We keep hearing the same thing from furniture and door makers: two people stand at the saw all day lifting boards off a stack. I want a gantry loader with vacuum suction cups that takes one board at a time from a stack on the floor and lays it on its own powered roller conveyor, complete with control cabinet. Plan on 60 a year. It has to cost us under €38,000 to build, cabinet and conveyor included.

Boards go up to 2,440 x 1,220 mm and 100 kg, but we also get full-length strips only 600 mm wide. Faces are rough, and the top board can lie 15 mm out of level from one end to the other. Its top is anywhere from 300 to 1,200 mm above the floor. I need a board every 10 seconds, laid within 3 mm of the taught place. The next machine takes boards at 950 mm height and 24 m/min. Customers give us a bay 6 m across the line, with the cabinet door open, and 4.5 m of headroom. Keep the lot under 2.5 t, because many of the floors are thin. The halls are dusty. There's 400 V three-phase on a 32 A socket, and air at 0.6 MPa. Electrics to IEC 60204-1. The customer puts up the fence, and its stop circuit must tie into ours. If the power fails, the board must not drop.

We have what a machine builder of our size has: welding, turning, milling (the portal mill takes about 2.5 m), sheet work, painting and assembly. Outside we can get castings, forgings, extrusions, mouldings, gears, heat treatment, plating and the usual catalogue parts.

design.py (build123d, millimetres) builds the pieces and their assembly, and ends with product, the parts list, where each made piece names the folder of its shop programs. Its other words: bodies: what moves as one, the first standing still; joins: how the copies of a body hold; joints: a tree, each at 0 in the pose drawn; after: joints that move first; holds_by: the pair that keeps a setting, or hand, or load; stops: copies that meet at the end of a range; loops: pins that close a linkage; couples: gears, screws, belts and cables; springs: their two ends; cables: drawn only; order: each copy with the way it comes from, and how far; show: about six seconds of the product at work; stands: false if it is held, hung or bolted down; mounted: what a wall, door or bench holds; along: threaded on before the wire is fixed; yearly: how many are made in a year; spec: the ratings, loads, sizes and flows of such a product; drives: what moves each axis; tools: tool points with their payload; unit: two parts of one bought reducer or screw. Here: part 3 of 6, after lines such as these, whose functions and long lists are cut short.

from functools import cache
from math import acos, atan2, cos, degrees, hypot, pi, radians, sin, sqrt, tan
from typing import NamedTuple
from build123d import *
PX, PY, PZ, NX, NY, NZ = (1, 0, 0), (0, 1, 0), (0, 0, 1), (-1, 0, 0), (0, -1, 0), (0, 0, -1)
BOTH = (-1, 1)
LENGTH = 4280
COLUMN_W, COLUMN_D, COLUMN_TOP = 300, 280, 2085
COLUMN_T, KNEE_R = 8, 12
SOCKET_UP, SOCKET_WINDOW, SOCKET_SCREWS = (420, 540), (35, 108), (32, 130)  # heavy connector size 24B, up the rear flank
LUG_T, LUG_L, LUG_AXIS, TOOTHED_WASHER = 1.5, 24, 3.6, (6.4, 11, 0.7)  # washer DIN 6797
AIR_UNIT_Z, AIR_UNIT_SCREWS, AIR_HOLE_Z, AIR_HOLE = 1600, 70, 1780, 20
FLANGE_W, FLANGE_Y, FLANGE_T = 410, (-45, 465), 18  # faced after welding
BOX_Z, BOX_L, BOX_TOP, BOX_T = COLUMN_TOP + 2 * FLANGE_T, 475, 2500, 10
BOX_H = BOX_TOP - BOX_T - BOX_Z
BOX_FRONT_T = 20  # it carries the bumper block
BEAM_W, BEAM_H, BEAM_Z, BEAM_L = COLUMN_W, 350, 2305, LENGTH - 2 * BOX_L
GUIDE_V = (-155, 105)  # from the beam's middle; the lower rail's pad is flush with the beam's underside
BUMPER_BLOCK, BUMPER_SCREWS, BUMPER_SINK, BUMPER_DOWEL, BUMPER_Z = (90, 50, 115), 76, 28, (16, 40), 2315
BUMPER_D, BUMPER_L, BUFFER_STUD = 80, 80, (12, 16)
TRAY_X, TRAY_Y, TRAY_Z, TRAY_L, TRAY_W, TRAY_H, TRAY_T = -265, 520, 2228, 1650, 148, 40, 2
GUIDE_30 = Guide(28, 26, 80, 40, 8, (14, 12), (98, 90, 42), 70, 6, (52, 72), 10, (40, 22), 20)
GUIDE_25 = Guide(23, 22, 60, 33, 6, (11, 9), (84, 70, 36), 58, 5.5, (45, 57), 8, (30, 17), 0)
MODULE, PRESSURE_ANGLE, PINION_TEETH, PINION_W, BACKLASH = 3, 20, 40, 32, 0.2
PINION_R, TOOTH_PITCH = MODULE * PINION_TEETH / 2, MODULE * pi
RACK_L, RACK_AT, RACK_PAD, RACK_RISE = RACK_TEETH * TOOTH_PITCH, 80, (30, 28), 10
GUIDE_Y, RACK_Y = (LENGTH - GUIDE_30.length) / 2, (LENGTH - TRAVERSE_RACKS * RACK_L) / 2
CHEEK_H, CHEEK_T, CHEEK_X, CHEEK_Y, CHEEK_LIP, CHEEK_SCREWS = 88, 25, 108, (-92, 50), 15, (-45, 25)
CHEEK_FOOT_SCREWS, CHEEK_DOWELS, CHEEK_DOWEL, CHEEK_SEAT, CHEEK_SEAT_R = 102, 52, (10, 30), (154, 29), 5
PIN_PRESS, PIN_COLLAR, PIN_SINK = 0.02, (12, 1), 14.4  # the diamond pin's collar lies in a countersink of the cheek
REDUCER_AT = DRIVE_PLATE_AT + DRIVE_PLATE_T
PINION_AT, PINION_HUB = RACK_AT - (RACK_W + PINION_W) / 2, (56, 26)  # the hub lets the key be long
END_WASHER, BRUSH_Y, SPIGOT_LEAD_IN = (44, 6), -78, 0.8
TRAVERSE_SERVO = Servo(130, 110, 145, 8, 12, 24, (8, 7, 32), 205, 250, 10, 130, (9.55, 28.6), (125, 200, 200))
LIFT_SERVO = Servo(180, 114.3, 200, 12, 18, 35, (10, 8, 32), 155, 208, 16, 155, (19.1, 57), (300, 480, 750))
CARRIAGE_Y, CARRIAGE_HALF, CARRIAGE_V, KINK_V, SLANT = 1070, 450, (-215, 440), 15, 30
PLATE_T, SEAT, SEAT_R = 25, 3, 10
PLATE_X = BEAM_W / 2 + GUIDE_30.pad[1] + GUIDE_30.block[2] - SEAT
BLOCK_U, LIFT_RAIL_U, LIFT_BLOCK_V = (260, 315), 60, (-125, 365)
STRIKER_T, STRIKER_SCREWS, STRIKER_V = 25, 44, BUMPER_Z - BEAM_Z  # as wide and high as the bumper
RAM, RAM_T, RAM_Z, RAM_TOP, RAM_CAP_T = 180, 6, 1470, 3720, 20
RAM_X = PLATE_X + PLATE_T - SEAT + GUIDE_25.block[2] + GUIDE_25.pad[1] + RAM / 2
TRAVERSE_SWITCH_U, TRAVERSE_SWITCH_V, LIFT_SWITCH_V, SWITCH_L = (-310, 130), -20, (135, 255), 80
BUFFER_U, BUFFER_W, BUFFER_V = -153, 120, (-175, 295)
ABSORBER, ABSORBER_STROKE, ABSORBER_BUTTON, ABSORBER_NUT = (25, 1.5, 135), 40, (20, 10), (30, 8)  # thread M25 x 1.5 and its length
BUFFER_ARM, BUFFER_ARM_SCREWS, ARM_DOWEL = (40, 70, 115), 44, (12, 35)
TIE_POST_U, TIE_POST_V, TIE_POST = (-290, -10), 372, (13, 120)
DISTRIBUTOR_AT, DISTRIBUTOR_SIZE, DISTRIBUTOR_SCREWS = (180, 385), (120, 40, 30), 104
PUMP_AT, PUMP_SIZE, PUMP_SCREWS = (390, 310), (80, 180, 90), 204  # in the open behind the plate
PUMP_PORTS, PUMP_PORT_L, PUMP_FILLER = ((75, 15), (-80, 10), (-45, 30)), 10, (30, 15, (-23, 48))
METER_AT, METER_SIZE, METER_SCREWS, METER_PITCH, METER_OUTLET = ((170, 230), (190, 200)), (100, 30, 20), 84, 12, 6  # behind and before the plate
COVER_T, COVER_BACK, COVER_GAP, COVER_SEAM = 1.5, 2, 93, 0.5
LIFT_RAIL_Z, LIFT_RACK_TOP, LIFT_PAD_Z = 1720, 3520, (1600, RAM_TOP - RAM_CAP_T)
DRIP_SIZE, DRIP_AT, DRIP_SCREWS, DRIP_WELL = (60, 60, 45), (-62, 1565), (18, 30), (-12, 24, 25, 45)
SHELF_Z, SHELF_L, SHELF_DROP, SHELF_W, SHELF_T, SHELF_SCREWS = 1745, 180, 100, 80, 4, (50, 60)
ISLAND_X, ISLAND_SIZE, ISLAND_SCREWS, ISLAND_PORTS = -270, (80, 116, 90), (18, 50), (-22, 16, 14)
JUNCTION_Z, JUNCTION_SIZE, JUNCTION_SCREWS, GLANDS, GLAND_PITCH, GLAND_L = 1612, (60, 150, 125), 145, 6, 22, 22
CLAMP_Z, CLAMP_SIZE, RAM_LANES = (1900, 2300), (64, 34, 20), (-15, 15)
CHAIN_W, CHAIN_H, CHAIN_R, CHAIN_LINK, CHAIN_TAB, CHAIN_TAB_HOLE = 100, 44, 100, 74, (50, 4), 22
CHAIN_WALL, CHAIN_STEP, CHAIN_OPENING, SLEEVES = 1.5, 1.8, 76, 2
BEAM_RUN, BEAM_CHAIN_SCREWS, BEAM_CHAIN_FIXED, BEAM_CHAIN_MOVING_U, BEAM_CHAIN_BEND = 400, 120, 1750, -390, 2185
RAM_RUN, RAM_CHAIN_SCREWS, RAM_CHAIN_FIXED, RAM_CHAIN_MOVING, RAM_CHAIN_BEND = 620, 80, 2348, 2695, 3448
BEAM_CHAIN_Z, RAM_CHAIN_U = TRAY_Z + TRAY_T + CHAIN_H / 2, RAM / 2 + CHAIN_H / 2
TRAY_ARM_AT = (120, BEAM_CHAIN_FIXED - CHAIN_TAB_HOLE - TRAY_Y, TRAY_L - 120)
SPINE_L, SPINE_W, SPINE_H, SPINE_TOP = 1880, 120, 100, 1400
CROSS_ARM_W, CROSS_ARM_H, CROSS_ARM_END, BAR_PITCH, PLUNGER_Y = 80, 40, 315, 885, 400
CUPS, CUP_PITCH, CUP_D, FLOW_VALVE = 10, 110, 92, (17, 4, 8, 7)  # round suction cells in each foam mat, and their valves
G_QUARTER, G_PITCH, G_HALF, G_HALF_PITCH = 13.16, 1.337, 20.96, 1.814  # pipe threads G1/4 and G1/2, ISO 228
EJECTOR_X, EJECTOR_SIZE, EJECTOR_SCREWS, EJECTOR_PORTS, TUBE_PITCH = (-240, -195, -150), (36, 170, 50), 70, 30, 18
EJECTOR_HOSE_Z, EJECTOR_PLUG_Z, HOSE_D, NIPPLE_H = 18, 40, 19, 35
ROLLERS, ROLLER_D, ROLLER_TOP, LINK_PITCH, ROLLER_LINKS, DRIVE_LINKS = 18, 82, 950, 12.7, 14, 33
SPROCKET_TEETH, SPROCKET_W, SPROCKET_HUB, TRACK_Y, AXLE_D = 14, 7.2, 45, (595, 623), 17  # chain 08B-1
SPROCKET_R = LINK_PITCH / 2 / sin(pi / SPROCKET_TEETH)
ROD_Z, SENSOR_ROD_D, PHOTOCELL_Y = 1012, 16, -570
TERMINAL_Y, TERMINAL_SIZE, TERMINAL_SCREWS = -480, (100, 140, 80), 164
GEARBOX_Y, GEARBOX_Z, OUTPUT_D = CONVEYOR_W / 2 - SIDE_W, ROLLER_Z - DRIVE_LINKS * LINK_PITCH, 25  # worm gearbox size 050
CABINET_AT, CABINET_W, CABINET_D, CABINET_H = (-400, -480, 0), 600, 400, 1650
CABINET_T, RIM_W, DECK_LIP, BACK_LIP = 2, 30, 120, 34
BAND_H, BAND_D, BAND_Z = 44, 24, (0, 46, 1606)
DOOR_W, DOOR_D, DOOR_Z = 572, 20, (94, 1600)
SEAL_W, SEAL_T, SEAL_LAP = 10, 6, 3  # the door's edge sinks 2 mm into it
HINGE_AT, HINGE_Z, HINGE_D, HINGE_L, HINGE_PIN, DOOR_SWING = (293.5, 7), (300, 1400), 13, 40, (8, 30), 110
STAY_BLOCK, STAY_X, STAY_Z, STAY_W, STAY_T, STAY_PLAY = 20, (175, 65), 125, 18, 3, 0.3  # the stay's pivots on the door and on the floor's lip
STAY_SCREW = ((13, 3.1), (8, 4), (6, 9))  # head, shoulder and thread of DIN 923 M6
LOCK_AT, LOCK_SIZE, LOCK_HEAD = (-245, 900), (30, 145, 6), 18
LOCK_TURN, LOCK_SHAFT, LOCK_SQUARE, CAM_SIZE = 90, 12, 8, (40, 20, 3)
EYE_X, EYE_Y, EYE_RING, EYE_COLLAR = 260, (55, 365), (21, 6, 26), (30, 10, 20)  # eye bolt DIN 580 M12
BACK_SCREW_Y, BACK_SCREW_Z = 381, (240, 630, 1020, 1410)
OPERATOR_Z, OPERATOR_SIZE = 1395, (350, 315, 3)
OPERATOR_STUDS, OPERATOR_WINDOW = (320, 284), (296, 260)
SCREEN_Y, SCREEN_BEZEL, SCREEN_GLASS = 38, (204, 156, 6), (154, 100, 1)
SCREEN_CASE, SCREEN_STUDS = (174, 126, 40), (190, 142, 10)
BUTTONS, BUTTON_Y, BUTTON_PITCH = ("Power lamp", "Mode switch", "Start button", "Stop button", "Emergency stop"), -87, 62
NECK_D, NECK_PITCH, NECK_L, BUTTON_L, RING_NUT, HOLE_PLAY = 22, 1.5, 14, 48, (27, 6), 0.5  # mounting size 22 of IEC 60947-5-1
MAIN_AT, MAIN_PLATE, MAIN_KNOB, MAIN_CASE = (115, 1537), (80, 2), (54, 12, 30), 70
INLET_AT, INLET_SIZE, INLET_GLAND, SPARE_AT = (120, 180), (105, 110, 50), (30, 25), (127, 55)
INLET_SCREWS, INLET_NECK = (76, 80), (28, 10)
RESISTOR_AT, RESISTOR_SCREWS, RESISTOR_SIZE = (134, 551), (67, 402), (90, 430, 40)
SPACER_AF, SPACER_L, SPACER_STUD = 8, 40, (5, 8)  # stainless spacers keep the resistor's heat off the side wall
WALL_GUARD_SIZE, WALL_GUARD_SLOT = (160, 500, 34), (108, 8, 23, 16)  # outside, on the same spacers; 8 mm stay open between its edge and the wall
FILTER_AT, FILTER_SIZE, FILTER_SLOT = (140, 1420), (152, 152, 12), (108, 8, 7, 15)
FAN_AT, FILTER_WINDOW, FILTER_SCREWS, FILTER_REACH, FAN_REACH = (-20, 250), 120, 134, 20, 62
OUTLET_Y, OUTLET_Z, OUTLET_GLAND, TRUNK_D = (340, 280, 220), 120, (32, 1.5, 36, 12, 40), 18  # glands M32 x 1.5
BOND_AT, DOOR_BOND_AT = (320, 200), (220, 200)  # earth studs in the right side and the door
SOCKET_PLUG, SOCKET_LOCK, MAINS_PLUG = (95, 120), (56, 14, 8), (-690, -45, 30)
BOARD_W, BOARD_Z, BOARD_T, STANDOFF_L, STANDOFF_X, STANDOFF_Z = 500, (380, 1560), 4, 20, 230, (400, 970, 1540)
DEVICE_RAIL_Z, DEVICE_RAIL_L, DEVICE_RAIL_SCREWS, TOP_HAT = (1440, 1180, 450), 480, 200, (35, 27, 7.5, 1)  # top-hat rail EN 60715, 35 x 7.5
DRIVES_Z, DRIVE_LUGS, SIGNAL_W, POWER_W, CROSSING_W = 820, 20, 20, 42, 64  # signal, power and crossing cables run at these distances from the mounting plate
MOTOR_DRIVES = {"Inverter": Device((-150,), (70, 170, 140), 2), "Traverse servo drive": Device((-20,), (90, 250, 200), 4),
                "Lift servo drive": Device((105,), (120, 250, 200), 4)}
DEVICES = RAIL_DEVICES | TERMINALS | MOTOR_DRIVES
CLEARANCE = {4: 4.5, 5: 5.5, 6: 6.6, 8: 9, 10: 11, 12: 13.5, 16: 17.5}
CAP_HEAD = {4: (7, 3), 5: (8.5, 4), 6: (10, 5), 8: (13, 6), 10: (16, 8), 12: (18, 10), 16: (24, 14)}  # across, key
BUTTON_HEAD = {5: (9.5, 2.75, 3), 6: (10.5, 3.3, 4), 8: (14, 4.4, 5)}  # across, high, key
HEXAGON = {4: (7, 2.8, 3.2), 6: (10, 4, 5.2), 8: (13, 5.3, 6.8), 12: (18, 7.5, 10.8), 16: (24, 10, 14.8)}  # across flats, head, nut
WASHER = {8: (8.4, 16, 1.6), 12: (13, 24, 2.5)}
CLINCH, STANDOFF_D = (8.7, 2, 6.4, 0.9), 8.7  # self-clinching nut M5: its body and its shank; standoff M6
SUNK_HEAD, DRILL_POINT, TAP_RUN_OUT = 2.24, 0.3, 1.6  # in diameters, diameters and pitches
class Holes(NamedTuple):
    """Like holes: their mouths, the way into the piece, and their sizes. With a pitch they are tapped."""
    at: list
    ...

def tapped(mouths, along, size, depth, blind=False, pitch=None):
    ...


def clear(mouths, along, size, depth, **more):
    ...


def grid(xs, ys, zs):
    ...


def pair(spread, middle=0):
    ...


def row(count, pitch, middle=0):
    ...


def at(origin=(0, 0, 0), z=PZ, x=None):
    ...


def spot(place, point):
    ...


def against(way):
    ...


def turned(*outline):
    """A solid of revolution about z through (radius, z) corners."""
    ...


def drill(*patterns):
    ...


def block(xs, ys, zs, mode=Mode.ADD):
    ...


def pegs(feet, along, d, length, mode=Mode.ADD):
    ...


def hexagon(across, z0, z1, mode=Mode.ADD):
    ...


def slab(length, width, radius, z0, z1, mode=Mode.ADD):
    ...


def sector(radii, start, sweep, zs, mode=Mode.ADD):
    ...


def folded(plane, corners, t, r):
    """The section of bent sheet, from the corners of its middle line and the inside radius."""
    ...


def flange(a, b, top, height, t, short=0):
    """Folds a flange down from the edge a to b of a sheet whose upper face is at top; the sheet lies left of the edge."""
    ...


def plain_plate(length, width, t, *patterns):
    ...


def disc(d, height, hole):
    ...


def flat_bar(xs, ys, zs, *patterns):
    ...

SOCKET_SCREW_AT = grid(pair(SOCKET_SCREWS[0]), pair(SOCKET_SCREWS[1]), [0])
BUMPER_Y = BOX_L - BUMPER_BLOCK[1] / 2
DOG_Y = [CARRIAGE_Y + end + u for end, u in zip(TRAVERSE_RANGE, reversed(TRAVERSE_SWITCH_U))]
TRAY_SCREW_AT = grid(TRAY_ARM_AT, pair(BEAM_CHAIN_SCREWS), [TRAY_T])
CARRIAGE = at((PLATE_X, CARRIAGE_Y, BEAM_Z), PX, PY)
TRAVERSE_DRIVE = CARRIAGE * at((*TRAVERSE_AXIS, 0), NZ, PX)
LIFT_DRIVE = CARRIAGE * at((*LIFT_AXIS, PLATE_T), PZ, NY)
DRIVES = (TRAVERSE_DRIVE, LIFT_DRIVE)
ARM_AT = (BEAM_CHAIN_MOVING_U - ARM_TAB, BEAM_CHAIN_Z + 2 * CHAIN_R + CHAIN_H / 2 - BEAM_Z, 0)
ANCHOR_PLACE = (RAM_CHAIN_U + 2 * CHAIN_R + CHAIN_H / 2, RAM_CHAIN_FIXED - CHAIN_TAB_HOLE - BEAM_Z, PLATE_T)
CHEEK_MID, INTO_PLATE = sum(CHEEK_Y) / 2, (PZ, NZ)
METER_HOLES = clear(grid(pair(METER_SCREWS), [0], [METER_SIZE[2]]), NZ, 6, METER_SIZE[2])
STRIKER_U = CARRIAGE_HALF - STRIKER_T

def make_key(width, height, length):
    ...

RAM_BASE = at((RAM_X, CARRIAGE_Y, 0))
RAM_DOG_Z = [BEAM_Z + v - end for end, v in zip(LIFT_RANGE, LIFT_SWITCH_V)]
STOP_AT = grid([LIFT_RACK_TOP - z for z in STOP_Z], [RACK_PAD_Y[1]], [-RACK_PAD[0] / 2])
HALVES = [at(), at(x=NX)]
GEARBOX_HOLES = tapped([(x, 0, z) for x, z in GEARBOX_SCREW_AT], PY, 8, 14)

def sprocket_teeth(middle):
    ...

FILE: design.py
@cache
def make_roller_chain(links):
    """A closed chain between two sprockets, so many pitches apart along x."""
    span, inside = links * LINK_PITCH, SPROCKET_HUB + 0.1
    with BuildPart() as chain:
        with BuildSketch(Plane.XY.offset(SPROCKET_W / 2 + 0.3), Plane.XY.offset(-SPROCKET_W / 2 - 3.3)):
            with Locations((span / 2, 0)):
                SlotCenterToCenter(span, 4 * SPROCKET_R - inside)
                SlotCenterToCenter(span, inside, mode=Mode.SUBTRACT)
        extrude(amount=3)
        pegs(grid(row(links - 3, LINK_PITCH, span / 2), pair(2 * SPROCKET_R), [-8]), PZ, 8.5, 16)
    return chain.part


OUTPUT_KEY, SPROCKET_Y = (8, 7, 20), (-10, 17)
SPROCKET_SCREW = tapped([(-SPROCKET_HUB / 2, 0, 12)], PX, 6, (SPROCKET_HUB - OUTPUT_D) / 2 + 1)


@cache
def make_drive_sprocket():
    with BuildPart() as sprocket:
        pegs([(0, 0, SPROCKET_Y[0])], PZ, SPROCKET_HUB, SPROCKET_Y[1] - SPROCKET_Y[0])
        sprocket_teeth(0)
        pegs([(0, 0, SPROCKET_Y[0])], PZ, OUTPUT_D + 0.02, SPROCKET_Y[1] - SPROCKET_Y[0], Mode.SUBTRACT)
        block((0, OUTPUT_D / 2 + 3.3), pair(OUTPUT_KEY[0] + 0.02), SPROCKET_Y, Mode.SUBTRACT)
        drill(SPROCKET_SCREW)
    return sprocket.part


@cache
def make_gearmotor():
    """Its output runs along y through the origin; the worm and the motor lie 50 lower."""
    with BuildPart() as unit:
        block((-60, 60), (0, 92), (-84, 60))
        fillet(unit.edges().filter_by(Axis.Y), 14)
        with Locations(at((60, 46, -50), PX)):
            add(turned((0, 0), (32, 0), (32, 14), (60, 14), (60, 32), (76, 40), (76, 190), (79, 190), (79, 245), (62, 262), (0, 262)))
        block((130, 220), (-70, 0), (-92, -8))  # terminal box
        pegs([(0, 0, 0)], PY, OUTPUT_D + 0.1, 92, Mode.SUBTRACT)
        pegs([(0, 30, 0)], PY, 76, 32, Mode.SUBTRACT)
        drill(GEARBOX_HOLES)
    return unit.part


@cache
def make_gearmotor_shaft():
    face, r = GEARBOX_Y - TRACK_Y[0], OUTPUT_D / 2
    with BuildPart() as shaft:
        add(turned((0, SPROCKET_Y[0]), (r, SPROCKET_Y[0]), (r, face + 30.1), (37, face + 30.1), (37, face + 61.9), (r, face + 61.9), (r, face + 92), (0, face + 92)))
        with Locations((r - 4, 0, sum(SPROCKET_Y) / 2)):
            add(make_key(*OUTPUT_KEY), mode=Mode.SUBTRACT)
    return shaft.part


# ================================================================ control cabinet
WALL_X, DOOR_H, DOOR_MID = CABINET_W / 2, DOOR_Z[1] - DOOR_Z[0], sum(DOOR_Z) / 2
BOARD_Y, CAM_AT = CABINET_D - STANDOFF_L - BOARD_T, BAND_D + CABINET_T


def corners_of(spreads, z=0, middle=(0, 0)):
    return grid(pair(spreads[0], middle[0]), pair(spreads[1], middle[1]), [z])


def in_wall(side, points, d, inside=False):
    """Holes through a side wall at (y, z), seen from outside or from inside."""
    x, way = (WALL_X - CABINET_T, side) if inside else (WALL_X, -side)
    return Holes([(side * x, *p[:2]) for p in points], (way, 0, 0), d, CABINET_T)


def in_sheet(points, d, t, top=0):
    return Holes([(*p[:2], top) for p in points], NZ, d, t)


BACK_SCREW_AT = [(BACK_SCREW_Y, z) for z in BACK_SCREW_Z]
BACK_SCREW_HOLES = [in_wall(side, BACK_SCREW_AT, CLEARANCE[5]) for side in BOTH]
RESISTOR_SCREW_HOLES = in_wall(1, corners_of(RESISTOR_SCREWS, middle=RESISTOR_AT), CLEARANCE[5])
WALL_GUARD_HOLES = in_sheet(corners_of(RESISTOR_SCREWS), CLEARANCE[5], CABINET_T)
INLET_SCREW_HOLES = in_wall(1, corners_of(INLET_SCREWS, middle=INLET_AT), CLEARANCE[5], inside=True)
FILTER_SCREW_HOLES = in_wall(-1, corners_of([FILTER_SCREWS] * 2, middle=FILTER_AT), CLEARANCE[5], inside=True)
OUTLET_HOLES = in_wall(-1, [(y, OUTLET_Z) for y in OUTLET_Y], OUTLET_GLAND[0] + HOLE_PLAY)
MAIN_HOLE, INLET_HOLE = in_wall(1, [MAIN_AT], NECK_D + HOLE_PLAY), in_wall(1, [INLET_AT], INLET_NECK[0] + HOLE_PLAY)
SPARE_HOLE, BOND_HOLE = in_wall(1, [SPARE_AT], AIR_HOLE), in_wall(1, [BOND_AT], 6)
DECK_HOLES = in_sheet(grid(pair(2 * EYE_X), EYE_Y, [0]), CLEARANCE[12], CABINET_T)  # for the eye bolts, or the site's M12 floor anchors
BACK_NUT_HOLES = [Holes([(side * (WALL_X - 2 * CABINET_T), *p) for p in BACK_SCREW_AT], (side, 0, 0), CLINCH[2], CABINET_T) for side in BOTH]
STANDOFF_HOLES = Holes(grid(pair(2 * STANDOFF_X), [CABINET_D], STANDOFF_Z), NY, STANDOFF_D, CABINET_T)
FAN_SCREW_HOLES = clear(grid(pair(FILTER_SCREWS, FAN_AT[0]), [CABINET_D - CABINET_T], pair(FILTER_SCREWS, FAN_AT[1])), PY, 5, CABINET_T)
DOOR_BOND_HOLE = in_sheet([(DOOR_BOND_AT[0], DOOR_BOND_AT[1] - DOOR_MID)], 6, CABINET_T)
OPERATOR_STUD_HOLES = in_sheet(corners_of(OPERATOR_STUDS), 6, OPERATOR_SIZE[2], OPERATOR_SIZE[2])
BUTTON_HOLES = in_sheet(grid(row(len(BUTTONS), BUTTON_PITCH), [BUTTON_Y], [0]), NECK_D + HOLE_PLAY, OPERATOR_SIZE[2], OPERATOR_SIZE[2])

SCREEN_STUD_HOLES = clear(corners_of(SCREEN_STUDS, middle=(0, SCREEN_Y)), PZ, 4, OPERATOR_SIZE[2])
BOARD_SCREW_HOLES = clear(grid(pair(2 * STANDOFF_X), STANDOFF_Z, [0]), NZ, 6, BOARD_T)
BOARD_THREADS = [tapped(grid(row(3, DEVICE_RAIL_SCREWS), DEVICE_RAIL_Z, [0]), NZ, 5, BOARD_T),
                 tapped([p for d in MOTOR_DRIVES.values() for p in grid(d.xs, pair(d.size[1] + DRIVE_LUGS, d.z), [0])], NZ, 6, BOARD_T)]


def side_wall(side):
    """A side with the rim that the door shuts on."""
    t = CABINET_T
    x, y = side * (WALL_X - t / 2), BAND_D + t / 2
    extrude(folded(Plane.XY, [(x, CABINET_D), (x, y), (side * (WALL_X - RIM_W), y)], t, t), amount=CABINET_H, dir=PZ)


@cache
def make_cabinet_left_side():
    with BuildPart() as wall:
        side_wall(-1)
        block((-WALL_X, CABINET_T - WALL_X), pair(FILTER_WINDOW, FILTER_AT[0]), pair(FILTER_WINDOW, FILTER_AT[1]), Mode.SUBTRACT)
        drill(BACK_SCREW_HOLES[0], FILTER_SCREW_HOLES, OUTLET_HOLES)
    return wall.part


@cache
def make_cabinet_right_side():
    with BuildPart() as wall:
        side_wall(1)
        drill(BACK_SCREW_HOLES[1], RESISTOR_SCREW_HOLES, INLET_SCREW_HOLES, MAIN_HOLE, INLET_HOLE, SPARE_HOLE, BOND_HOLE)
    return wall.part


@cache
def make_cabinet_deck():
    """Roof and floor; the lip lies between the sides' rims."""
    t, front = CABINET_T, BAND_D + 2 * CABINET_T
    with BuildPart() as deck:
        block(pair(CABINET_W - 2 * t), (front, CABINET_D), (-t, 0))
        flange((RIM_W - WALL_X, front), (WALL_X - RIM_W, front), 0, DECK_LIP, t, COVER_SEAM)
        drill(DECK_HOLES)
    return deck.part


def pan(width, height, depth):
    """A face on z = 0 with four folded walls."""
    t = CABINET_T
    x, y = width / 2 - 2 * t, height / 2 - 2 * t
    corners = [(-x, -y), (x, -y), (x, y), (-x, y)]
    block(pair(2 * x), pair(2 * y), (-t, 0))
    for a, b in zip(corners, corners[1:] + corners[:1]):
        flange(a, b, 0, depth, t, COVER_SEAM)


@cache
def make_cabinet_band():
    """One over the door and two under it stiffen the open front."""
    with BuildPart() as band:
        pan(CABINET_W, BAND_H, BAND_D)
    return band.part


@cache
def make_cabinet_door():
    panel = (0, OPERATOR_Z - DOOR_MID)
    with BuildPart() as door:
        pan(DOOR_W, DOOR_H, DOOR_D)
        with BuildSketch():
            with Locations(panel):
                RectangleRounded(*OPERATOR_WINDOW, 6)
        extrude(amount=-CABINET_T, mode=Mode.SUBTRACT)
        drill(in_sheet(corners_of(OPERATOR_STUDS, middle=panel), CLEARANCE[6], CABINET_T), DOOR_BOND_HOLE,
              in_sheet([(LOCK_AT[0], LOCK_AT[1] - DOOR_MID)], NECK_D + HOLE_PLAY, CABINET_T))
    return door.part


@cache
def make_cabinet_back():
    """It goes in from behind with all the gear on it."""
    t = CABINET_T
    x, y, lip = WALL_X - 1.5 * t, CABINET_D - t / 2, CABINET_D - BACK_LIP
    with BuildPart() as back:
        extrude(folded(Plane.XY.offset(t + COVER_SEAM), [(-x, lip), (-x, y), (x, y), (x, lip)], t, t), amount=CABINET_H - 2 * (t + COVER_SEAM), dir=PZ)
        block(pair(FILTER_WINDOW, FAN_AT[0]), (CABINET_D - t, CABINET_D), pair(FILTER_WINDOW, FAN_AT[1]), Mode.SUBTRACT)
        drill(*BACK_NUT_HOLES, STANDOFF_HOLES, FAN_SCREW_HOLES)
    return back.part


@cache
def make_mounting_plate():
    """Its face is z = 0, and y is the height over the floor."""
    with BuildPart() as plate:
        with BuildSketch():
            with Locations((0, sum(BOARD_Z) / 2)):
                RectangleRounded(BOARD_W, BOARD_Z[1] - BOARD_Z[0], 6)
        extrude(amount=-BOARD_T)
        drill(BOARD_SCREW_HOLES, *BOARD_THREADS)
    return plate.part


@cache
def make_operator_panel():
    width, height, t = OPERATOR_SIZE
    with BuildPart() as panel:
        with BuildSketch():
            RectangleRounded(width, height, 6)
            with Locations((0, SCREEN_Y)):
                RectangleRounded(SCREEN_CASE[0] + 2, SCREEN_CASE[1] + 2, 2, mode=Mode.SUBTRACT)
        extrude(amount=t)
        drill(OPERATOR_STUD_HOLES, BUTTON_HOLES, SCREEN_STUD_HOLES)
    return panel.part


@cache
def make_door_seal():
    width, height = DOOR_W + 2 * SEAL_LAP, DOOR_H + 2 * SEAL_LAP
    with BuildPart() as seal:
        with BuildSketch():
            Rectangle(width, height)
            Rectangle(width - 2 * SEAL_W, height - 2 * SEAL_W, mode=Mode.SUBTRACT)
        extrude(amount=SEAL_T)
    return seal.part


@cache
def make_hinge_pin():
    """The fixed half."""
    with BuildPart() as half:
        pegs([(0, 0, 0)], NZ, HINGE_D, HINGE_L)
        pegs([(0, 0, 0)], PZ, *HINGE_PIN)
        block(pair(5), (0, BAND_D - HINGE_AT[1]), (-HINGE_L, 0))
    return half.part


@cache
def make_hinge_socket():
    with BuildPart() as half:
        pegs([(0, 0, 0)], PZ, HINGE_D, HINGE_L)
        block((DOOR_W / 2 - HINGE_AT[0], 0), (-3, 5), (5, HINGE_L))
        pegs([(0, 0, 0)], PZ, HINGE_PIN[0] + 0.1, HINGE_PIN[1] + 1, Mode.SUBTRACT)
    return half.part


STAY_PIVOTS = [Vector(x, y + STAY_BLOCK / 2, STAY_Z) for x, y in zip(STAY_X, (CABINET_T, BAND_D + CABINET_T))]
STAY_SHUT = STAY_PIVOTS[1] - STAY_PIVOTS[0]
STAY_OPEN = ((STAY_PIVOTS[0] - Vector(HINGE_AT)).rotate(Axis.Z, DOOR_SWING) + Vector(HINGE_AT) - STAY_PIVOTS[1]).length
STAY_THREAD = tapped([(0, 0, 0)], NZ, 6, STAY_BLOCK)


@cache
def make_stay_block():
    return flat_bar(pair(STAY_BLOCK), pair(STAY_BLOCK), (-STAY_BLOCK, 0), STAY_THREAD)


@cache
def make_door_stay():
    """It turns on the door, and the end of its slot stops the door's swing."""
    slot, start, end = STAY_SCREW[1][0] + STAY_PLAY, STAY_SHUT.length - 5, STAY_OPEN - STAY_PLAY / 2
    with BuildPart() as stay:
        with BuildSketch():
            SlotCenterPoint((end / 2 + 2, 0), (0, 0), STAY_W)
            Circle(slot / 2, mode=Mode.SUBTRACT)
            SlotCenterPoint(((start + end) / 2, 0), (end, 0), slot, mode=Mode.SUBTRACT)
        extrude(amount=STAY_T)
    return stay.part


@cache
def make_stay_screw():
    (head, high), (shoulder, free), (d, length) = STAY_SCREW
    with BuildPart() as screw:
        add(turned((0, -length), (d / 2, -length), (d / 2, 0), (shoulder / 2, 0), (shoulder / 2, free), (head / 2, free), (head / 2, free + high), (0, free + high)))
        block(pair(head), pair(1.6), (free + high / 2, free + high), Mode.SUBTRACT)
    return screw.part


LOCK_THREAD = tapped([(0, 0, 0.2 - CAM_AT - CAM_SIZE[2])], PZ, 6, 12, blind=True)


@cache
def make_lock_case():
    width, length, t = LOCK_SIZE
    with BuildPart() as case:
        with BuildSketch():
            with Locations((0, LOCK_HEAD - length / 2)):
                RectangleRounded(width, length, 8)
        extrude(amount=t)
        pegs([(0, 0, 0)], NZ, NECK_D, CAM_AT - 0.1)
        sector((8, 11), 0, LOCK_TURN, (t, t + 3))
        pegs([(0, 0, t)], NZ, LOCK_SHAFT + 0.1, t + CAM_AT, Mode.SUBTRACT)
    return case.part


@cache
def make_lock_handle():
    width, length, t = LOCK_SIZE
    with BuildPart() as handle:
        pegs([(0, 0, t)], PZ, width - 4, 16)
        with BuildSketch(Plane.XY.offset(t + 6)):
            with Locations((0, LOCK_HEAD - length / 2)):
                RectangleRounded(width - 10, length - 16, 6)
        extrude(amount=10)
        pegs([(0, 0, t)], NZ, LOCK_SHAFT, t + CAM_AT)
        block(pair(LOCK_SQUARE), pair(LOCK_SQUARE), (LOCK_THREAD.at[0][2], 0))
        sector((7.8, 11.2), -LOCK_TURN, 2 * LOCK_TURN, (t, t + 3.2), Mode.SUBTRACT)
        drill(LOCK_THREAD)
    return handle.part


@cache
def make_lock_cam():
    """Reaches behind the left side's rim."""
    reach, width, t = CAM_SIZE
    with BuildPart() as cam:
        with BuildSketch():
            with Locations(((width / 2 - reach) / 2, 0)):
                RectangleRounded(reach + width / 2, width, 6)
            Rectangle(LOCK_SQUARE + 0.1, LOCK_SQUARE + 0.1, mode=Mode.SUBTRACT)
        extrude(amount=-t)
    return cam.part


@cache
def make_eye_bolt():
    with BuildPart() as bolt:
        with Locations(at((0, 0, EYE_RING[2]), PY)):
            Torus(*EYE_RING[:2])
        block(pair(EYE_COLLAR[0]), pair(EYE_COLLAR[0]), (-EYE_COLLAR[2], 1), Mode.SUBTRACT)
        add(turned((0, -EYE_COLLAR[2]), (6, -EYE_COLLAR[2]), (6, 0), (EYE_COLLAR[0] / 2, 0), (EYE_COLLAR[0] / 2, 3), (9, EYE_COLLAR[1]), (0, EYE_COLLAR[1])))
    return bolt.part


@cache
def make_touch_screen():
    with BuildPart() as screen:
        slab(*SCREEN_BEZEL[:2], 5, 0, SCREEN_BEZEL[2])
        slab(*SCREEN_CASE[:2], 3, -SCREEN_CASE[2], 0)
        pegs(corners_of(SCREEN_STUDS), NZ, 4, SCREEN_STUDS[2])
        block(pair(SCREEN_GLASS[0]), pair(SCREEN_GLASS[1]), (SCREEN_BEZEL[2] - SCREEN_GLASS[2], SCREEN_BEZEL[2]), Mode.SUBTRACT)
    return screen.part


@cache
def make_screen_glass():
    return plain_plate(*SCREEN_GLASS)


def button_base():
    """The bezel, the threaded neck and the contact block behind it."""
    add(turned((0, -BUTTON_L), (10, -BUTTON_L), (10, -NECK_L), (NECK_D / 2, -NECK_L), (NECK_D / 2, 0), (15, 0), (15, 5), (13, 7), (0, 7)))


@cache
def make_push_button():
    """A lamp has the same shape."""
    with BuildPart() as button:
        button_base()
        pegs([(0, 0, 0)], PZ, 23, 13)
        fillet(button.edges().group_by(Axis.Z)[-1], 3)
    return button.part


@cache
def make_mode_switch():
    with BuildPart() as switch:
        button_base()
        pegs([(0, 0, 0)], PZ, 24, 12)
        slab(8, 26, 3, 12, 26)
    return switch.part


@cache
def make_emergency_stop():
    with BuildPart() as button:
        button_base()
        add(turned((0, 0), (11, 0), (11, 18), (20, 20), (20, 32), (0, 32)))
        fillet(button.edges().group_by(Axis.Z)[-1], 7)
    return button.part


MAIN_THREAD = tapped([(0, 0, 0)], NZ, NECK_D, NECK_L, pitch=NECK_PITCH)


@cache
def make_main_switch():
    with BuildPart() as switch:
        slab(MAIN_CASE, MAIN_CASE, 4, -MAIN_CASE, 0)
        drill(MAIN_THREAD)
    return switch.part


@cache
def make_main_plate():
    return disc(*MAIN_PLATE, in_sheet([(0, 0)], NECK_D + HOLE_PLAY, MAIN_PLATE[1], MAIN_PLATE[1]))


@cache
def make_main_knob():
    d, base, grip = MAIN_KNOB
    with BuildPart() as knob:
        pegs([(0, 0, 0)], PZ, d, base)
        fillet(knob.edges().group_by(Axis.Z)[-1], 3)
        slab(14, d - 8, 5, base, grip)
        pegs([(0, 0, 0)], NZ, NECK_D, NECK_L)
    return knob.part


INLET_THREADS = tapped(corners_of(INLET_SCREWS), PZ, 5, 13)
RESISTOR_THREADS = tapped(corners_of(RESISTOR_SCREWS), PZ, 5, 13)
SPACER_THREAD = tapped([(0, 0, SPACER_L)], NZ, 5, 13)
FILTER_THREADS = tapped(corners_of([FILTER_SCREWS] * 2), PZ, 5, FILTER_SIZE[2] - 1)


@cache
def make_mains_inlet():
    width, height, depth = INLET_SIZE
    with BuildPart() as box:
        slab(width, height, 12, 0, depth)
        fillet(box.edges().group_by(Axis.Z)[-1], 6)
        pegs([(0, -height / 2, depth / 2)], NY, *INLET_GLAND)
        pegs([(0, 0, 0)], NZ, *INLET_NECK)
        drill(INLET_THREADS)
    return box.part


@cache
def make_braking_resistor():
    width, length, height = RESISTOR_SIZE
    with BuildPart() as resistor:
        slab(width, length, 2, 0, height)
        with Locations(grid(row(4, width / 5), [0], [height])):
            Box(8, length, 16, mode=Mode.SUBTRACT)
        drill(RESISTOR_THREADS)
    return resistor.part


@cache
def make_resistor_spacer():
    with BuildPart() as spacer:
        hexagon(SPACER_AF, 0, SPACER_L)
        pegs([(0, 0, 0)], NZ, *SPACER_STUD)
        drill(SPACER_THREAD)
    return spacer.part


@cache
def make_wall_guard():
    """Keeps hands off the wall that the braking resistor warms."""
    length, width, count, pitch = WALL_GUARD_SLOT
    with BuildPart() as guard:
        pan(*WALL_GUARD_SIZE)
        with BuildSketch():
            with Locations([(0, y) for y in row(count, pitch)]):
                SlotOverall(length, width)
        extrude(amount=-CABINET_T, mode=Mode.SUBTRACT)
        drill(WALL_GUARD_HOLES)
    return guard.part


@cache
def make_air_filter(reach):
    """A louvred cover over a filter mat; the deeper one holds the fan, which is left out."""
    length, width, count, pitch = FILTER_SLOT
    with BuildPart() as unit:
        slab(*FILTER_SIZE[:2], 6, 0, FILTER_SIZE[2])
        slab(FILTER_WINDOW - 1, FILTER_WINDOW - 1, 3, -reach, 0)
        with Locations(grid([0], row(count, pitch), [0])):
            Box(length, width, 2 * (reach + FILTER_SIZE[2]), mode=Mode.SUBTRACT)
        drill(FILTER_THREADS)
    return unit.part


@cache
def make_cabinet_gland():
    d, _, across, reach, length = OUTLET_GLAND
    with BuildPart() as gland:
        add(turned((0, -reach), (d / 2, -reach), (d / 2, 12), (across / 2, 12), (across / 2, length - 8), (TRUNK_D / 2 + 3, length), (0, length)))
        hexagon(across, 0, 7)
        pegs([(0, 0, -reach)], PZ, TRUNK_D + 0.4, reach + length, Mode.SUBTRACT)
    return gland.part


DEVICE_RAIL_HOLES = clear(grid(row(3, DEVICE_RAIL_SCREWS), [0], [TOP_HAT[3]]), NZ, 5, TOP_HAT[3])


def top_hat(length, mode=Mode.ADD):
    brim, crown, height, t = TOP_HAT
    block(pair(length), pair(crown), (0, height), mode)
    block(pair(length), pair(brim), (height - t, height), mode)


@cache
def make_device_rail():
    _, crown, height, t = TOP_HAT
    with BuildPart() as rail:
        top_hat(DEVICE_RAIL_L)
        block(pair(DEVICE_RAIL_L), pair(crown - 2 * t), (t, height), Mode.SUBTRACT)
        drill(DEVICE_RAIL_HOLES)
    return rail.part


@cache
def make_device(name):
    """Its terminals lie in its top and bottom faces."""
    _, (width, height, depth), ways, rail = DEVICES[name]
    with BuildPart() as device:
        if rail is None:
            lugged_case((width, height, depth), height + DRIVE_LUGS)
            with Locations(grid([0], row(ways, height / (ways + 1)), [depth])):
                Box(width / 2, 30, 12)
        else:
            block(pair(width), pair(height), (4, depth - 18))
            block(pair(width), pair(45), (depth - 18, depth))
            with Locations(grid(row(ways, width / ways), [0], [depth])):
                Box(0.7 * width / ways, 14, 8)
            top_hat(width, Mode.SUBTRACT)
    return device.part


# ================================================================ other bought parts
def chain_gaps(places, inset=0):
    """The openings between the cross bars, and the joints between the links."""
    with Locations(places):
        Box(CHAIN_LINK / 2, CHAIN_OPENING, CHAIN_H + 10, mode=Mode.SUBTRACT)
        with Locations([(0, 0, side * (CHAIN_H / 2 - inset)) for side in BOTH]):
            Box(5, CHAIN_W + 2, CHAIN_H / 2, mode=Mode.SUBTRACT)


def chain_tab_holes(spread):
    return clear(grid([-CHAIN_TAB_HOLE], pair(spread), [CHAIN_TAB[1] - CHAIN_H / 2]), NZ, 6, CHAIN_TAB[1])


@cache
def make_chain_sleeve(length, level):
    inset = level * CHAIN_STEP
    with BuildPart() as sleeve:
        for thin, mode in ((2 * inset, Mode.ADD), (2 * (inset + CHAIN_WALL), Mode.SUBTRACT)):
            block((0, length), pair(CHAIN_W - thin), pair(CHAIN_H - thin), mode)
        chain_gaps(grid(row(round(length / CHAIN_LINK) - 1, CHAIN_LINK, length / 2), [0], [0]), inset)
    return sleeve.part


@cache
def make_chain_run(length, spread):
    with BuildPart() as run:
        add(make_chain_sleeve(length, 0))
        block((-CHAIN_TAB[0], 0), pair(spread + 18), (-CHAIN_H / 2, CHAIN_TAB[1] - CHAIN_H / 2))
        drill(chain_tab_holes(spread))
    return run.part


@cache
def make_chain_bend(length, level):
    play = level * CHAIN_STEP
    with BuildPart() as bend:
        for inset, mode in ((play, Mode.ADD), (play + CHAIN_WALL, Mode.SUBTRACT)):
            section = folded(Plane.XZ, [(-length, -CHAIN_R), (CHAIN_R, -CHAIN_R), (CHAIN_R, CHAIN_R), (-length, CHAIN_R)], CHAIN_H - 2 * inset,
                             CHAIN_R - CHAIN_H / 2 + inset - 1)
            extrude(section, amount=CHAIN_W / 2 - inset, both=True, mode=mode)
        straight = grid([-(k + 0.5) * CHAIN_LINK for k in range(round(length / CHAIN_LINK) - 1)], [0], pair(2 * CHAIN_R))
        curved = [at((CHAIN_R * cos(a), 0, CHAIN_R * sin(a)), (cos(a), 0, sin(a)), (-sin(a), 0, cos(a))) for a in row(4, pi / 4)]
        chain_gaps([Location(p) for p in straight] + curved, play)
    return bend.part


@cache
def make_bumper():
    r, stud, reach = BUMPER_D / 2, BUFFER_STUD[0] / 2, BUFFER_STUD[1]
    return turned((0, -reach), (stud, -reach), (stud, 0), (r, 0), (r, BUMPER_L - 8), (r - 6, BUMPER_L), (0, BUMPER_L))


@cache
def make_shock_absorber():
    """Its threaded body ends at z = 0; the rod is drawn fully out."""
    r, button, tip = ABSORBER[0] / 2, ABSORBER_BUTTON[0] / 2, ABSORBER_STROKE + ABSORBER_BUTTON[1]
    return turned((0, -ABSORBER[2]), (r, -ABSORBER[2]), (r, 0), (4, 0), (4, ABSORBER_STROKE), (button, ABSORBER_STROKE), (button, tip - 1), (button - 1, tip), (0, tip))


@cache
def make_diamond_pin():
    """Round where it is pressed in, up to its collar; above that it bears on two lands only, which lie along y."""
    d, length = CHEEK_DOWEL
    with BuildPart() as pin:
        add(make_standard(STANDARD["Cheek dowel"]))
        with BuildSketch(Plane.XY.offset(length / 2)):
            Circle(d)
            Polygon((0.3 * d, 0), (0, 0.8 * d), (-0.3 * d, 0), (0, -0.8 * d), align=None, mode=Mode.SUBTRACT)
        extrude(amount=length / 2, mode=Mode.SUBTRACT)
        pegs([(0, 0, length / 2)], NZ, d + PIN_PRESS, length / 2 - 2)
        pegs([(0, 0, length / 2)], PZ, *PIN_COLLAR)
    return pin.part


@cache
def make_flanged_screw():
    """ISO 7380-2 M8 x 20."""
    with BuildPart() as screw:
        add(make_standard("ISO7380 M8x20"))
        add(turned((4, 0), (8.9, 0), (8.9, 1.5), (4, 1.5)))
    return screw.part


@cache
def make_proximity_switch():
    """Its sensing face is the origin."""
    return turned((0, 0), (9, 0), (9, SWITCH_L - 8), (6, SWITCH_L - 8), (6, SWITCH_L), (0, SWITCH_L))


@cache
def make_lock_nut(d, across, height):
    with BuildPart() as nut:
        hexagon(across, 0, height)
        pegs([(0, 0, 0)], PZ, d, height, Mode.SUBTRACT)
    return nut.part


LUG_HOLE = clear([(0, 0, LUG_T)], NZ, 6, LUG_T)


@cache
def make_oil_brush():
    with BuildPart() as brush:
        add(turned((0, -12), (4, -12), (4, 0), (8, 0), (8, PINION_AT + PINION_W), (0, PINION_AT + PINION_W)))
        block(pair(10), (0, -BRUSH_Y - PINION_R - MODULE - 0.2), (PINION_AT, PINION_AT + PINION_W))
    return brush.part


@cache
def make_tie_post():
    with BuildPart() as post:
        hexagon(TIE_POST[0], 0, TIE_POST[1])
        pegs([(0, 0, 0)], NZ, 8, 12)
    return post.part


@cache
def make_earth_lug():
    """A ring lug for M6; its barrel lies along x."""
    with BuildPart() as lug:
        pegs([(0, 0, 0)], PZ, 12, LUG_T)
        block((0, LUG_L / 2 + 2), pair(7), (0, LUG_T))
        pegs([(LUG_L / 2, 0, LUG_AXIS)], PX, 7, LUG_L / 2)
        drill(LUG_HOLE)
    return lug.part


@cache
def make_earth_washer():
    bore, outside, t = TOOTHED_WASHER
    with BuildPart() as washer:
        with BuildSketch():
            Circle(outside / 2)
            Circle(bore / 2, mode=Mode.SUBTRACT)
            with PolarLocations(outside / 2, 8):
                Rectangle(2, 1.6, mode=Mode.SUBTRACT)
        extrude(amount=t)
    return washer.part


def lug_holes(spread, t):
    return clear(grid([0], pair(spread), [t]), NZ, 6, t)


def lugged_case(size, spread, t=4):
    """A case on z = 0 with a screw lug at each end along y."""
    slab(*size[:2], 6, 0, size[2])
    slab(min(size[0], 40) - 14, spread + 16, 4, 0, t)
    drill(lug_holes(spread, t))


@cache
def make_oil_pump():
    with BuildPart() as pump:
        lugged_case(PUMP_SIZE, PUMP_SCREWS)
        for (y, z), d in zip(PUMP_PORTS, (15, 10, 10)):  # its socket and two outlets
            pegs([(PUMP_SIZE[0] / 2, y, z)], PX, d, PUMP_PORT_L)
        pegs([(PUMP_FILLER[2][0], PUMP_SIZE[1] / 2, PUMP_FILLER[2][1])], PY, *PUMP_FILLER[:2])  # the filler's cap
    return pump.part


METER_OUTLETS = grid(row(5, METER_PITCH), [METER_SIZE[1] / 2], [METER_OUTLET])


@cache
def make_oil_meter():
    """Its inlet is in the +x end."""
    with BuildPart() as meter:
        slab(*METER_SIZE[:2], 3, 0, METER_SIZE[2])
        drill(METER_HOLES)
    return meter.part


DISTRIBUTOR_HOLES = clear(grid(pair(DISTRIBUTOR_SCREWS), [0], [DISTRIBUTOR_SIZE[2]]), NZ, 6, DISTRIBUTOR_SIZE[2])


@cache
def make_sensor_distributor():
    with BuildPart() as box:
        slab(*DISTRIBUTOR_SIZE[:2], 5, 0, DISTRIBUTOR_SIZE[2])
        drill(DISTRIBUTOR_HOLES)
    return box.part


GLAND_W = JUNCTION_SIZE[0] - 24
GLAND_HOLES = [tapped(grid(row(GLANDS, GLAND_PITCH), [-JUNCTION_SIZE[2] / 2], [GLAND_W]), PY, 12, 10, pitch=1.5),
               tapped([(JUNCTION_SIZE[1] / 2, 0, GLAND_W)], NX, 12, 10, pitch=1.5)]


@cache
def make_junction_box():
    depth, width, height = JUNCTION_SIZE
    with BuildPart() as box:
        lugged_case((width, height, depth), JUNCTION_SCREWS)
        slab(width - 20, height - 20, 4, 4, depth - 4, Mode.SUBTRACT)
        drill(*GLAND_HOLES)
    return box.part


@cache
def make_gland():
    with BuildPart() as gland:
        add(turned((0, -8), (6, -8), (6, 5.5), (8.3, 5.5), (8.3, 17), (6, GLAND_L), (0, GLAND_L)))
        hexagon(15, 0, 3.5)
        pegs([(0, 0, -8)], PZ, 8, GLAND_L + 8, Mode.SUBTRACT)
    return gland.part


@cache
def make_terminal_box():
    with BuildPart() as box:
        lugged_case(TERMINAL_SIZE, TERMINAL_SCREWS)
    return box.part


ISLAND_HOLES = tapped(grid([ISLAND_SCREWS[0]], pair(ISLAND_SCREWS[1]), [0]), PZ, 6, 12)
ISLAND_PORT_AT = grid([ISLAND_PORTS[0]], row(6, TUBE_PITCH), [0])


@cache
def make_valve_island():
    with BuildPart() as island:
        slab(*ISLAND_SIZE[:2], 3, 0, ISLAND_SIZE[2] - 28)
        with Locations(grid([0], row(6, TUBE_PITCH), [ISLAND_SIZE[2] / 2])):  # a suction valve and a blow-off valve for each bar
            Box(ISLAND_SIZE[0] - 6, TUBE_PITCH - 3, ISLAND_SIZE[2] - 2)
        pegs(ISLAND_PORT_AT, NZ, *ISLAND_PORTS[1:])  # push-in fittings
        drill(ISLAND_HOLES)
    return island.part


CLAMP_HOLE = clear([(0, 0, CLAMP_SIZE[1])], NZ, 6, CLAMP_SIZE[1])


@cache
def make_cable_clamp():
    with BuildPart() as clamp:
        slab(CLAMP_SIZE[0], CLAMP_SIZE[2], 4, 0, CLAMP_SIZE[1])
        pegs(grid(RAM_LANES, [-CLAMP_SIZE[2] / 2], [CHAIN_H / 2]), PY, 12.4, CLAMP_SIZE[2], Mode.SUBTRACT)
        drill(CLAMP_HOLE)
    return clamp.part


SOCKET_HOLES = clear([(x, y, 5) for x, y, _ in SOCKET_SCREW_AT], NZ, 4, 5)
SOCKET_THREADS = tapped(grid(pair(SOCKET_LOCK[0]), [0], [29]), NZ, 6, 16, blind=True)
PLUG_HOLES = clear(grid(pair(SOCKET_LOCK[0]), [0], [29 + SOCKET_LOCK[2]]), NZ, 6, SOCKET_LOCK[2])


@cache
def make_socket():
    with BuildPart() as socket:
        slab(SOCKET_SCREWS[0] + 13, SOCKET_SCREWS[1] + 12, 5, 0, 5)
        slab(SOCKET_WINDOW[0] + 8, SOCKET_WINDOW[1] + 10, 6, 0, 29)
        slab(SOCKET_LOCK[0] + SOCKET_LOCK[1], SOCKET_LOCK[1], 5, 0, 29)
        slab(SOCKET_WINDOW[0] - 1, SOCKET_WINDOW[1] - 2, 4, -COLUMN_T - 4, 0)
        slab(SOCKET_WINDOW[0], SOCKET_WINDOW[1], 3, 18, 29, Mode.SUBTRACT)
        block((0, 20), (20, 26), (18, 29))  # the key for its plug
        drill(SOCKET_HOLES, SOCKET_THREADS)
    return socket.part


@cache
def make_socket_plug():
    """Two screws lock it on its socket."""
    width, length = SOCKET_WINDOW[0] + 8, SOCKET_WINDOW[1] + 10
    with BuildPart() as plug:
        slab(SOCKET_WINDOW[0] - 0.6, SOCKET_WINDOW[1] - 0.6, 3, 18, 29)
        block((-0.5, 20), (19.5, 26.5), (18, 29), Mode.SUBTRACT)
        slab(width, length, 6, 29, SOCKET_PLUG[0])
        fillet(plug.edges().group_by(Axis.Z)[-1], 5)
        pegs([(0, 0, 29)], PZ, 32, SOCKET_PLUG[1] - 29)
        slab(SOCKET_LOCK[0] + SOCKET_LOCK[1], SOCKET_LOCK[1], 5, 29, 29 + SOCKET_LOCK[2])
        drill(PLUG_HOLES)
    return plug.part


AIR_UNIT_HOLES = clear(grid(pair(AIR_UNIT_SCREWS), [0], [4]), NZ, 6, 4)
AIR_OUTLET = (0, 60, 50)


@cache
def make_air_unit():
    """Filter, regulator and gauge; its back is z = 0 and y is up."""
    with BuildPart() as unit:
        slab(AIR_UNIT_SCREWS + 20, 40, 4, 0, 4)
        slab(52, 56, 6, 0, 76)
        pegs([(0, 0, AIR_OUTLET[2])], NY, 46, 135)
        pegs([(0, 0, AIR_OUTLET[2])], PY, 22, AIR_OUTLET[1])
        pegs([(0, 0, 76)], PZ, 42, 22)
        pegs([(26, 0, AIR_OUTLET[2])], PX, 14, 36)
        drill(AIR_UNIT_HOLES)
    return unit.part


@cache
def make_round_grommet(t, bore):
    r = AIR_HOLE / 2
    return turned((bore / 2, -t - 2), (r + 0.4, -t - 2), (r + 1.2, -t), (r, -t), (r, 0), (r + 3, 0), (r + 3, 2), (bore / 2, 2))


@cache
def make_window_grommet(window, t, blind=False):
    length, width = window
    with BuildPart() as grommet:
        for grow, z0, z1 in ((6, -2, 0), (0, 0, t), (6, t, t + 2)):
            with BuildSketch(Plane.XY.offset(z0)):
                SlotOverall(length + grow, width + grow)
                if not blind:
                    SlotOverall(length - 8, width - 8, mode=Mode.SUBTRACT)
            extrude(amount=z1 - z0)
    return grommet.part


@cache
def make_flow_valve():
    """Shuts by itself where no board covers its cell; its ball is left out."""
    across, head, reach, bore = FLOW_VALVE
    with BuildPart() as valve:
        hexagon(across, -head, 0)
        pegs([(0, 0, 0)], PZ, G_QUARTER, reach)
        pegs([(0, 0, -head)], PZ, bore, head + reach, Mode.SUBTRACT)
    return valve.part


EJECTOR_HOLES = clear(grid([0], pair(EJECTOR_SCREWS), [EJECTOR_SIZE[2]]), NZ, 6, EJECTOR_SIZE[2])


@cache
def make_ejector():
    """Air and blow-off go in at the top; the hose and the switch's plug are at the -y end."""
    width, length, height = EJECTOR_SIZE
    with BuildPart() as ejector:
        slab(width, length, 4, 0, height)
        pegs([(0, length / 2, height / 2)], PY, 30, 40)  # silencer
        pegs([(0, -length / 2, EJECTOR_HOSE_Z)], NY, HOSE_D + 2, NIPPLE_H)
        drill(EJECTOR_HOLES)
    return ejector.part


@cache
def make_hose_nipple():
    ferrule = HOSE_D / 2 + 1
    with BuildPart() as nipple:
        add(turned((0, -12), (G_HALF / 2, -12), (G_HALF / 2, 0), (ferrule, 0), (ferrule, NIPPLE_H), (0, NIPPLE_H)))
        hexagon(24, 0, 8)
        pegs([(0, 0, -12)], PZ, 11, NIPPLE_H + 12, Mode.SUBTRACT)
    return nipple.part


T_NUT_HOLE = tapped([(0, 0, -4)], NZ, 8, 7)


@cache
def make_t_nut():
    """For slot 8; the origin lies on the profile's face, the slot runs along x."""
    with BuildPart() as nut:
        with BuildSketch(Plane.YZ):
            Polygon((-9.2, -4), (-9.2, -6.8), (-5.5, -11), (5.5, -11), (9.2, -6.8), (9.2, -4), align=None)
        extrude(amount=11, both=True)
        drill(T_NUT_HOLE)
    return nut.part


@cache
def make_photocell():
    with BuildPart() as cell:
        block((-13, 13), (-12, 22), pair(20))
        pegs([(0, 0, -10)], PZ, SENSOR_ROD_D, 20, Mode.SUBTRACT)
        block(pair(1.5), (-12, 0), pair(20), Mode.SUBTRACT)
    return cell.part


@cache
def make_line_plug():
    return turned((0, 0), (22, 0), (30, 25), (30, 95), (26, 95), (26, 120), (0, 120))

@cache
def make_standard(name):
    """Screws, nuts, washers, dowels and self-clinching parts by their standard names."""
    kind, size = name.split()
    d, length = [*map(int, size.lstrip("M").split("x")), 0][:2]
    r = d / 2
    shank = [(0, -length), (r - 0.6, -length), (r, 0.6 - length)]
    with BuildPart() as part:
        if kind == "ISO4762":
            head, key = CAP_HEAD[d]
            add(turned(*shank, (r, 0), (head / 2, 0), (head / 2, 0.9 * d), (head / 2 - 0.1 * d, d), (0, d)))
            hexagon(key, 0.45 * d, d, Mode.SUBTRACT)
        elif kind == "ISO7380":
            head, high, key = BUTTON_HEAD[d]
            add(turned(*shank, (r, 0), (head / 2, 0), (head / 2, 0.15 * high), (0.44 * head, 0.45 * high), (0.25 * head, high), (0, high)))
            hexagon(key, 0.4 * high, high, Mode.SUBTRACT)
        elif kind == "ISO10642":
            add(turned(*shank, (r, r - SUNK_HEAD * r), (SUNK_HEAD * r, 0), (0, 0)))
            hexagon(0.6 * d, -0.4 * d, 0, Mode.SUBTRACT)
        elif kind == "ISO4026":
            add(turned(*shank, (r, 0), (0, 0)))
            hexagon(r, -r, 0, Mode.SUBTRACT)
        elif kind == "ISO4017":
            add(turned(*shank, (r, 0), (0, 0)))
            hexagon(HEXAGON[d][0], 0, HEXAGON[d][1])
        elif kind == "ISO4032":
            hexagon(HEXAGON[d][0], 0, HEXAGON[d][2])
            pegs([(0, 0, 0)], PZ, d, HEXAGON[d][2], Mode.SUBTRACT)
        elif kind == "ISO7089":
            bore, outside, t = WASHER[d]
            add(turned((bore / 2, 0), (outside / 2, 0), (outside / 2, t), (bore / 2, t)))
        elif kind == "CLINCH":
            add(turned((r, -CLINCH[3]), (CLINCH[2] / 2, -CLINCH[3]), (CLINCH[2] / 2, 0), (CLINCH[0] / 2, 0), (CLINCH[0] / 2, CLINCH[1]), (r, CLINCH[1])))
        elif kind == "STANDOFF":
            add(turned((r, 0), (STANDOFF_D / 2, 0), (STANDOFF_D / 2, length), (r, length)))
        elif kind == "STUD":
            add(turned((0, 0), (r, 0), (r, length - 0.6), (r - 0.6, length), (0, length)))
        elif kind == "ISO2338":
            add(turned((0, 0), (0.8 * r, 0), (r, 0.2 * r), (r, length - 0.2 * r), (0.8 * r, length), (0, length)))
    return part.part


# ================================================================ where each copy goes
def each(places, *inner):
    return [p * q for p in places for q in inner]


def heads(places, holes, lift=0):
    """Where screws bear: in these holes of these copies, on washers of thickness lift."""
    sink = (holes.head[1] if holes.head else 0) - lift
    return each(places, *[at(Vector(p) + Vector(holes.along) * sink, against(holes.along)) for p in holes.at])


def behind(places, holes, lift=0):
    """Where nuts bear: at the far end of these holes, on washers of thickness lift."""
    return each(places, *[at(Vector(p) + Vector(holes.along) * (holes.depth + lift), holes.along) for p in holes.at])


def meshed(drive, rack):
    """Turns a pinion until a tooth stands in a gap of its rack."""
    gap = (spot(drive.inverse() * rack, (0, 0, 0))[0] + TOOTH_PITCH / 2) % TOOTH_PITCH - TOOTH_PITCH / 2
    return drive * Location((0, 0, 0), -degrees(gap / PINION_R))


def up(z):
    return at((0, 0, z))


ENDS = [at(), at((0, LENGTH, 0), PZ, NX)]
COLUMNS = each(ENDS, at((0, COLUMN_D / 2, 0)))
ENTRY = COLUMNS[0] * HALVES[1]
BOX_MID = BOX_Z + BOX_H / 2
BOX_SIDES = [[at((x, BOX_L / 2, BOX_MID), PX, PY), at((x + t, LENGTH - BOX_L / 2, BOX_MID), NX, NY)]
             for x, t in ((-COLUMN_W / 2, BOX_T), (COLUMN_W / 2 - BOX_FRONT_T, BOX_FRONT_T))]
BEAM_FLANGES = each(ENDS, up(COLUMN_TOP + FLANGE_T))
BEAM_RAIL_X, RAM_RAIL_X = BEAM_W / 2 + GUIDE_30.pad[1], RAM_X - RAM / 2 - GUIDE_25.pad[1]
BEAM_RAILS = [at((BEAM_RAIL_X, GUIDE_Y, BEAM_Z + v), PX, PY) for v in GUIDE_V]
RAM_RAILS = [at((RAM_RAIL_X, y, LIFT_RAIL_Z), NX, PZ) for y in pair(2 * LIFT_RAIL_U, CARRIAGE_Y)]
BEAM_RACK = at((PLATE_X - RACK_AT, RACK_Y, BEAM_Z + BEAM_H / 2 + RACK_RISE), PX, PY)
RAM_RACK = at((PLATE_X + PLATE_T + RACK_AT, CARRIAGE_Y - RAM / 2 - RACK_RISE, LIFT_RACK_TOP), NX, NZ)
PINIONS = [meshed(TRAVERSE_DRIVE, BEAM_RACK), meshed(LIFT_DRIVE, RAM_RACK)]
CHEEK_PINS = each(DRIVES, *[at(p, PZ, PY) for p in grid(pair(2 * CHEEK_X), pair(CHEEK_DOWELS, CHEEK_MID), [-SEAT - CHEEK_DOWEL[1] / 2])])
SERVOS = (TRAVERSE_SERVO, LIFT_SERVO)
MOTORS = [d * up(REDUCER_AT + s.reducer) for d, s in zip(DRIVES, SERVOS)]
BUMPER_BLOCKS = [at((COLUMN_W / 2, BUMPER_Y, BUMPER_Z), PX, PY), at((COLUMN_W / 2, LENGTH - BUMPER_Y, BUMPER_Z), PX, NY)]
DOGS = [at((BEAM_W / 2, y, BEAM_Z + TRAVERSE_SWITCH_V), PX) for y in DOG_Y] + [RAM_BASE * at((-RAM / 2, 0, z), NX) for z in RAM_DOG_Z]
TRAYS = [at((TRAY_X, TRAY_Y + k * TRAY_L, TRAY_Z), PZ, PY) for k in range(2)]
TRAY_SCREWS = [t * at(p) for t in TRAYS for p in TRAY_SCREW_AT if t is not TRAYS[0] or p[0] != TRAY_ARM_AT[1]]  # the chain's end takes the other two
BEAM_RUNS = [at((TRAY_X, BEAM_CHAIN_FIXED, BEAM_CHAIN_Z), PZ, PY), at((TRAY_X, CARRIAGE_Y + BEAM_CHAIN_MOVING_U, BEAM_CHAIN_Z + 2 * CHAIN_R), NZ, PY)]
RAM_RUNS = [RAM_BASE * at((0, RAM_CHAIN_U + 2 * CHAIN_R, RAM_CHAIN_FIXED), NY, PZ), RAM_BASE * at((0, RAM_CHAIN_U, RAM_CHAIN_MOVING), PY, PZ)]
BEAM_BEND, RAM_BEND = at((TRAY_X, BEAM_CHAIN_BEND, BEAM_CHAIN_Z + CHAIN_R), PZ, PY), RAM_BASE * at((0, RAM_CHAIN_U + CHAIN_R, RAM_CHAIN_BEND), PY, PZ)
BEAM_SLEEVES = [[run * at((k * (BEAM_CHAIN_BEND - BEAM_RUN - run.position.Y) / (SLEEVES + 1), 0, 0)) for run in BEAM_RUNS] for k in range(1, SLEEVES + 1)]
CHAIN_ARM, CHAIN_ANCHOR = CARRIAGE * at(ARM_AT, NX, PZ), CARRIAGE * at(ANCHOR_PLACE)
DISTRIBUTOR, PUMP = CARRIAGE * at((*DISTRIBUTOR_AT, 0), NZ, PX), CARRIAGE * at((*PUMP_AT, 0), NZ, NX)
STRIKERS = [CARRIAGE * at((side * STRIKER_U, STRIKER_V, 0), (side, 0, 0), PZ) for side in BOTH]
RAM_LUG, RAM_STOP = [RAM_RACK * at(p, PY, PZ) for p in STOP_AT]
ABSORBERS = [CARRIAGE * at((BUFFER_U, v + side * BUFFER_ARM[1] / 2, BUFFER_W), (0, side, 0), PX) for v, side in zip(BUFFER_V, BOTH)]
DRIP_CUP = RAM_BASE * at((DRIP_AT[0], -RAM / 2, DRIP_AT[1]), NY, PX)
SHELF, JUNCTION = RAM_BASE * at((-RAM / 2, 0, SHELF_Z)), RAM_BASE * at((RAM / 2, 0, JUNCTION_Z), PX, PY)
CLAMPS = [RAM_BASE * at((0, RAM / 2, z), PY, PX) for z in CLAMP_Z]
EJECTORS = [RAM_BASE * at((x, 0, SPINE_TOP)) for x in EJECTOR_X]
BAR_X = row(3, BAR_PITCH)
FRAME_HALVES = each([RAM_BASE], *HALVES)
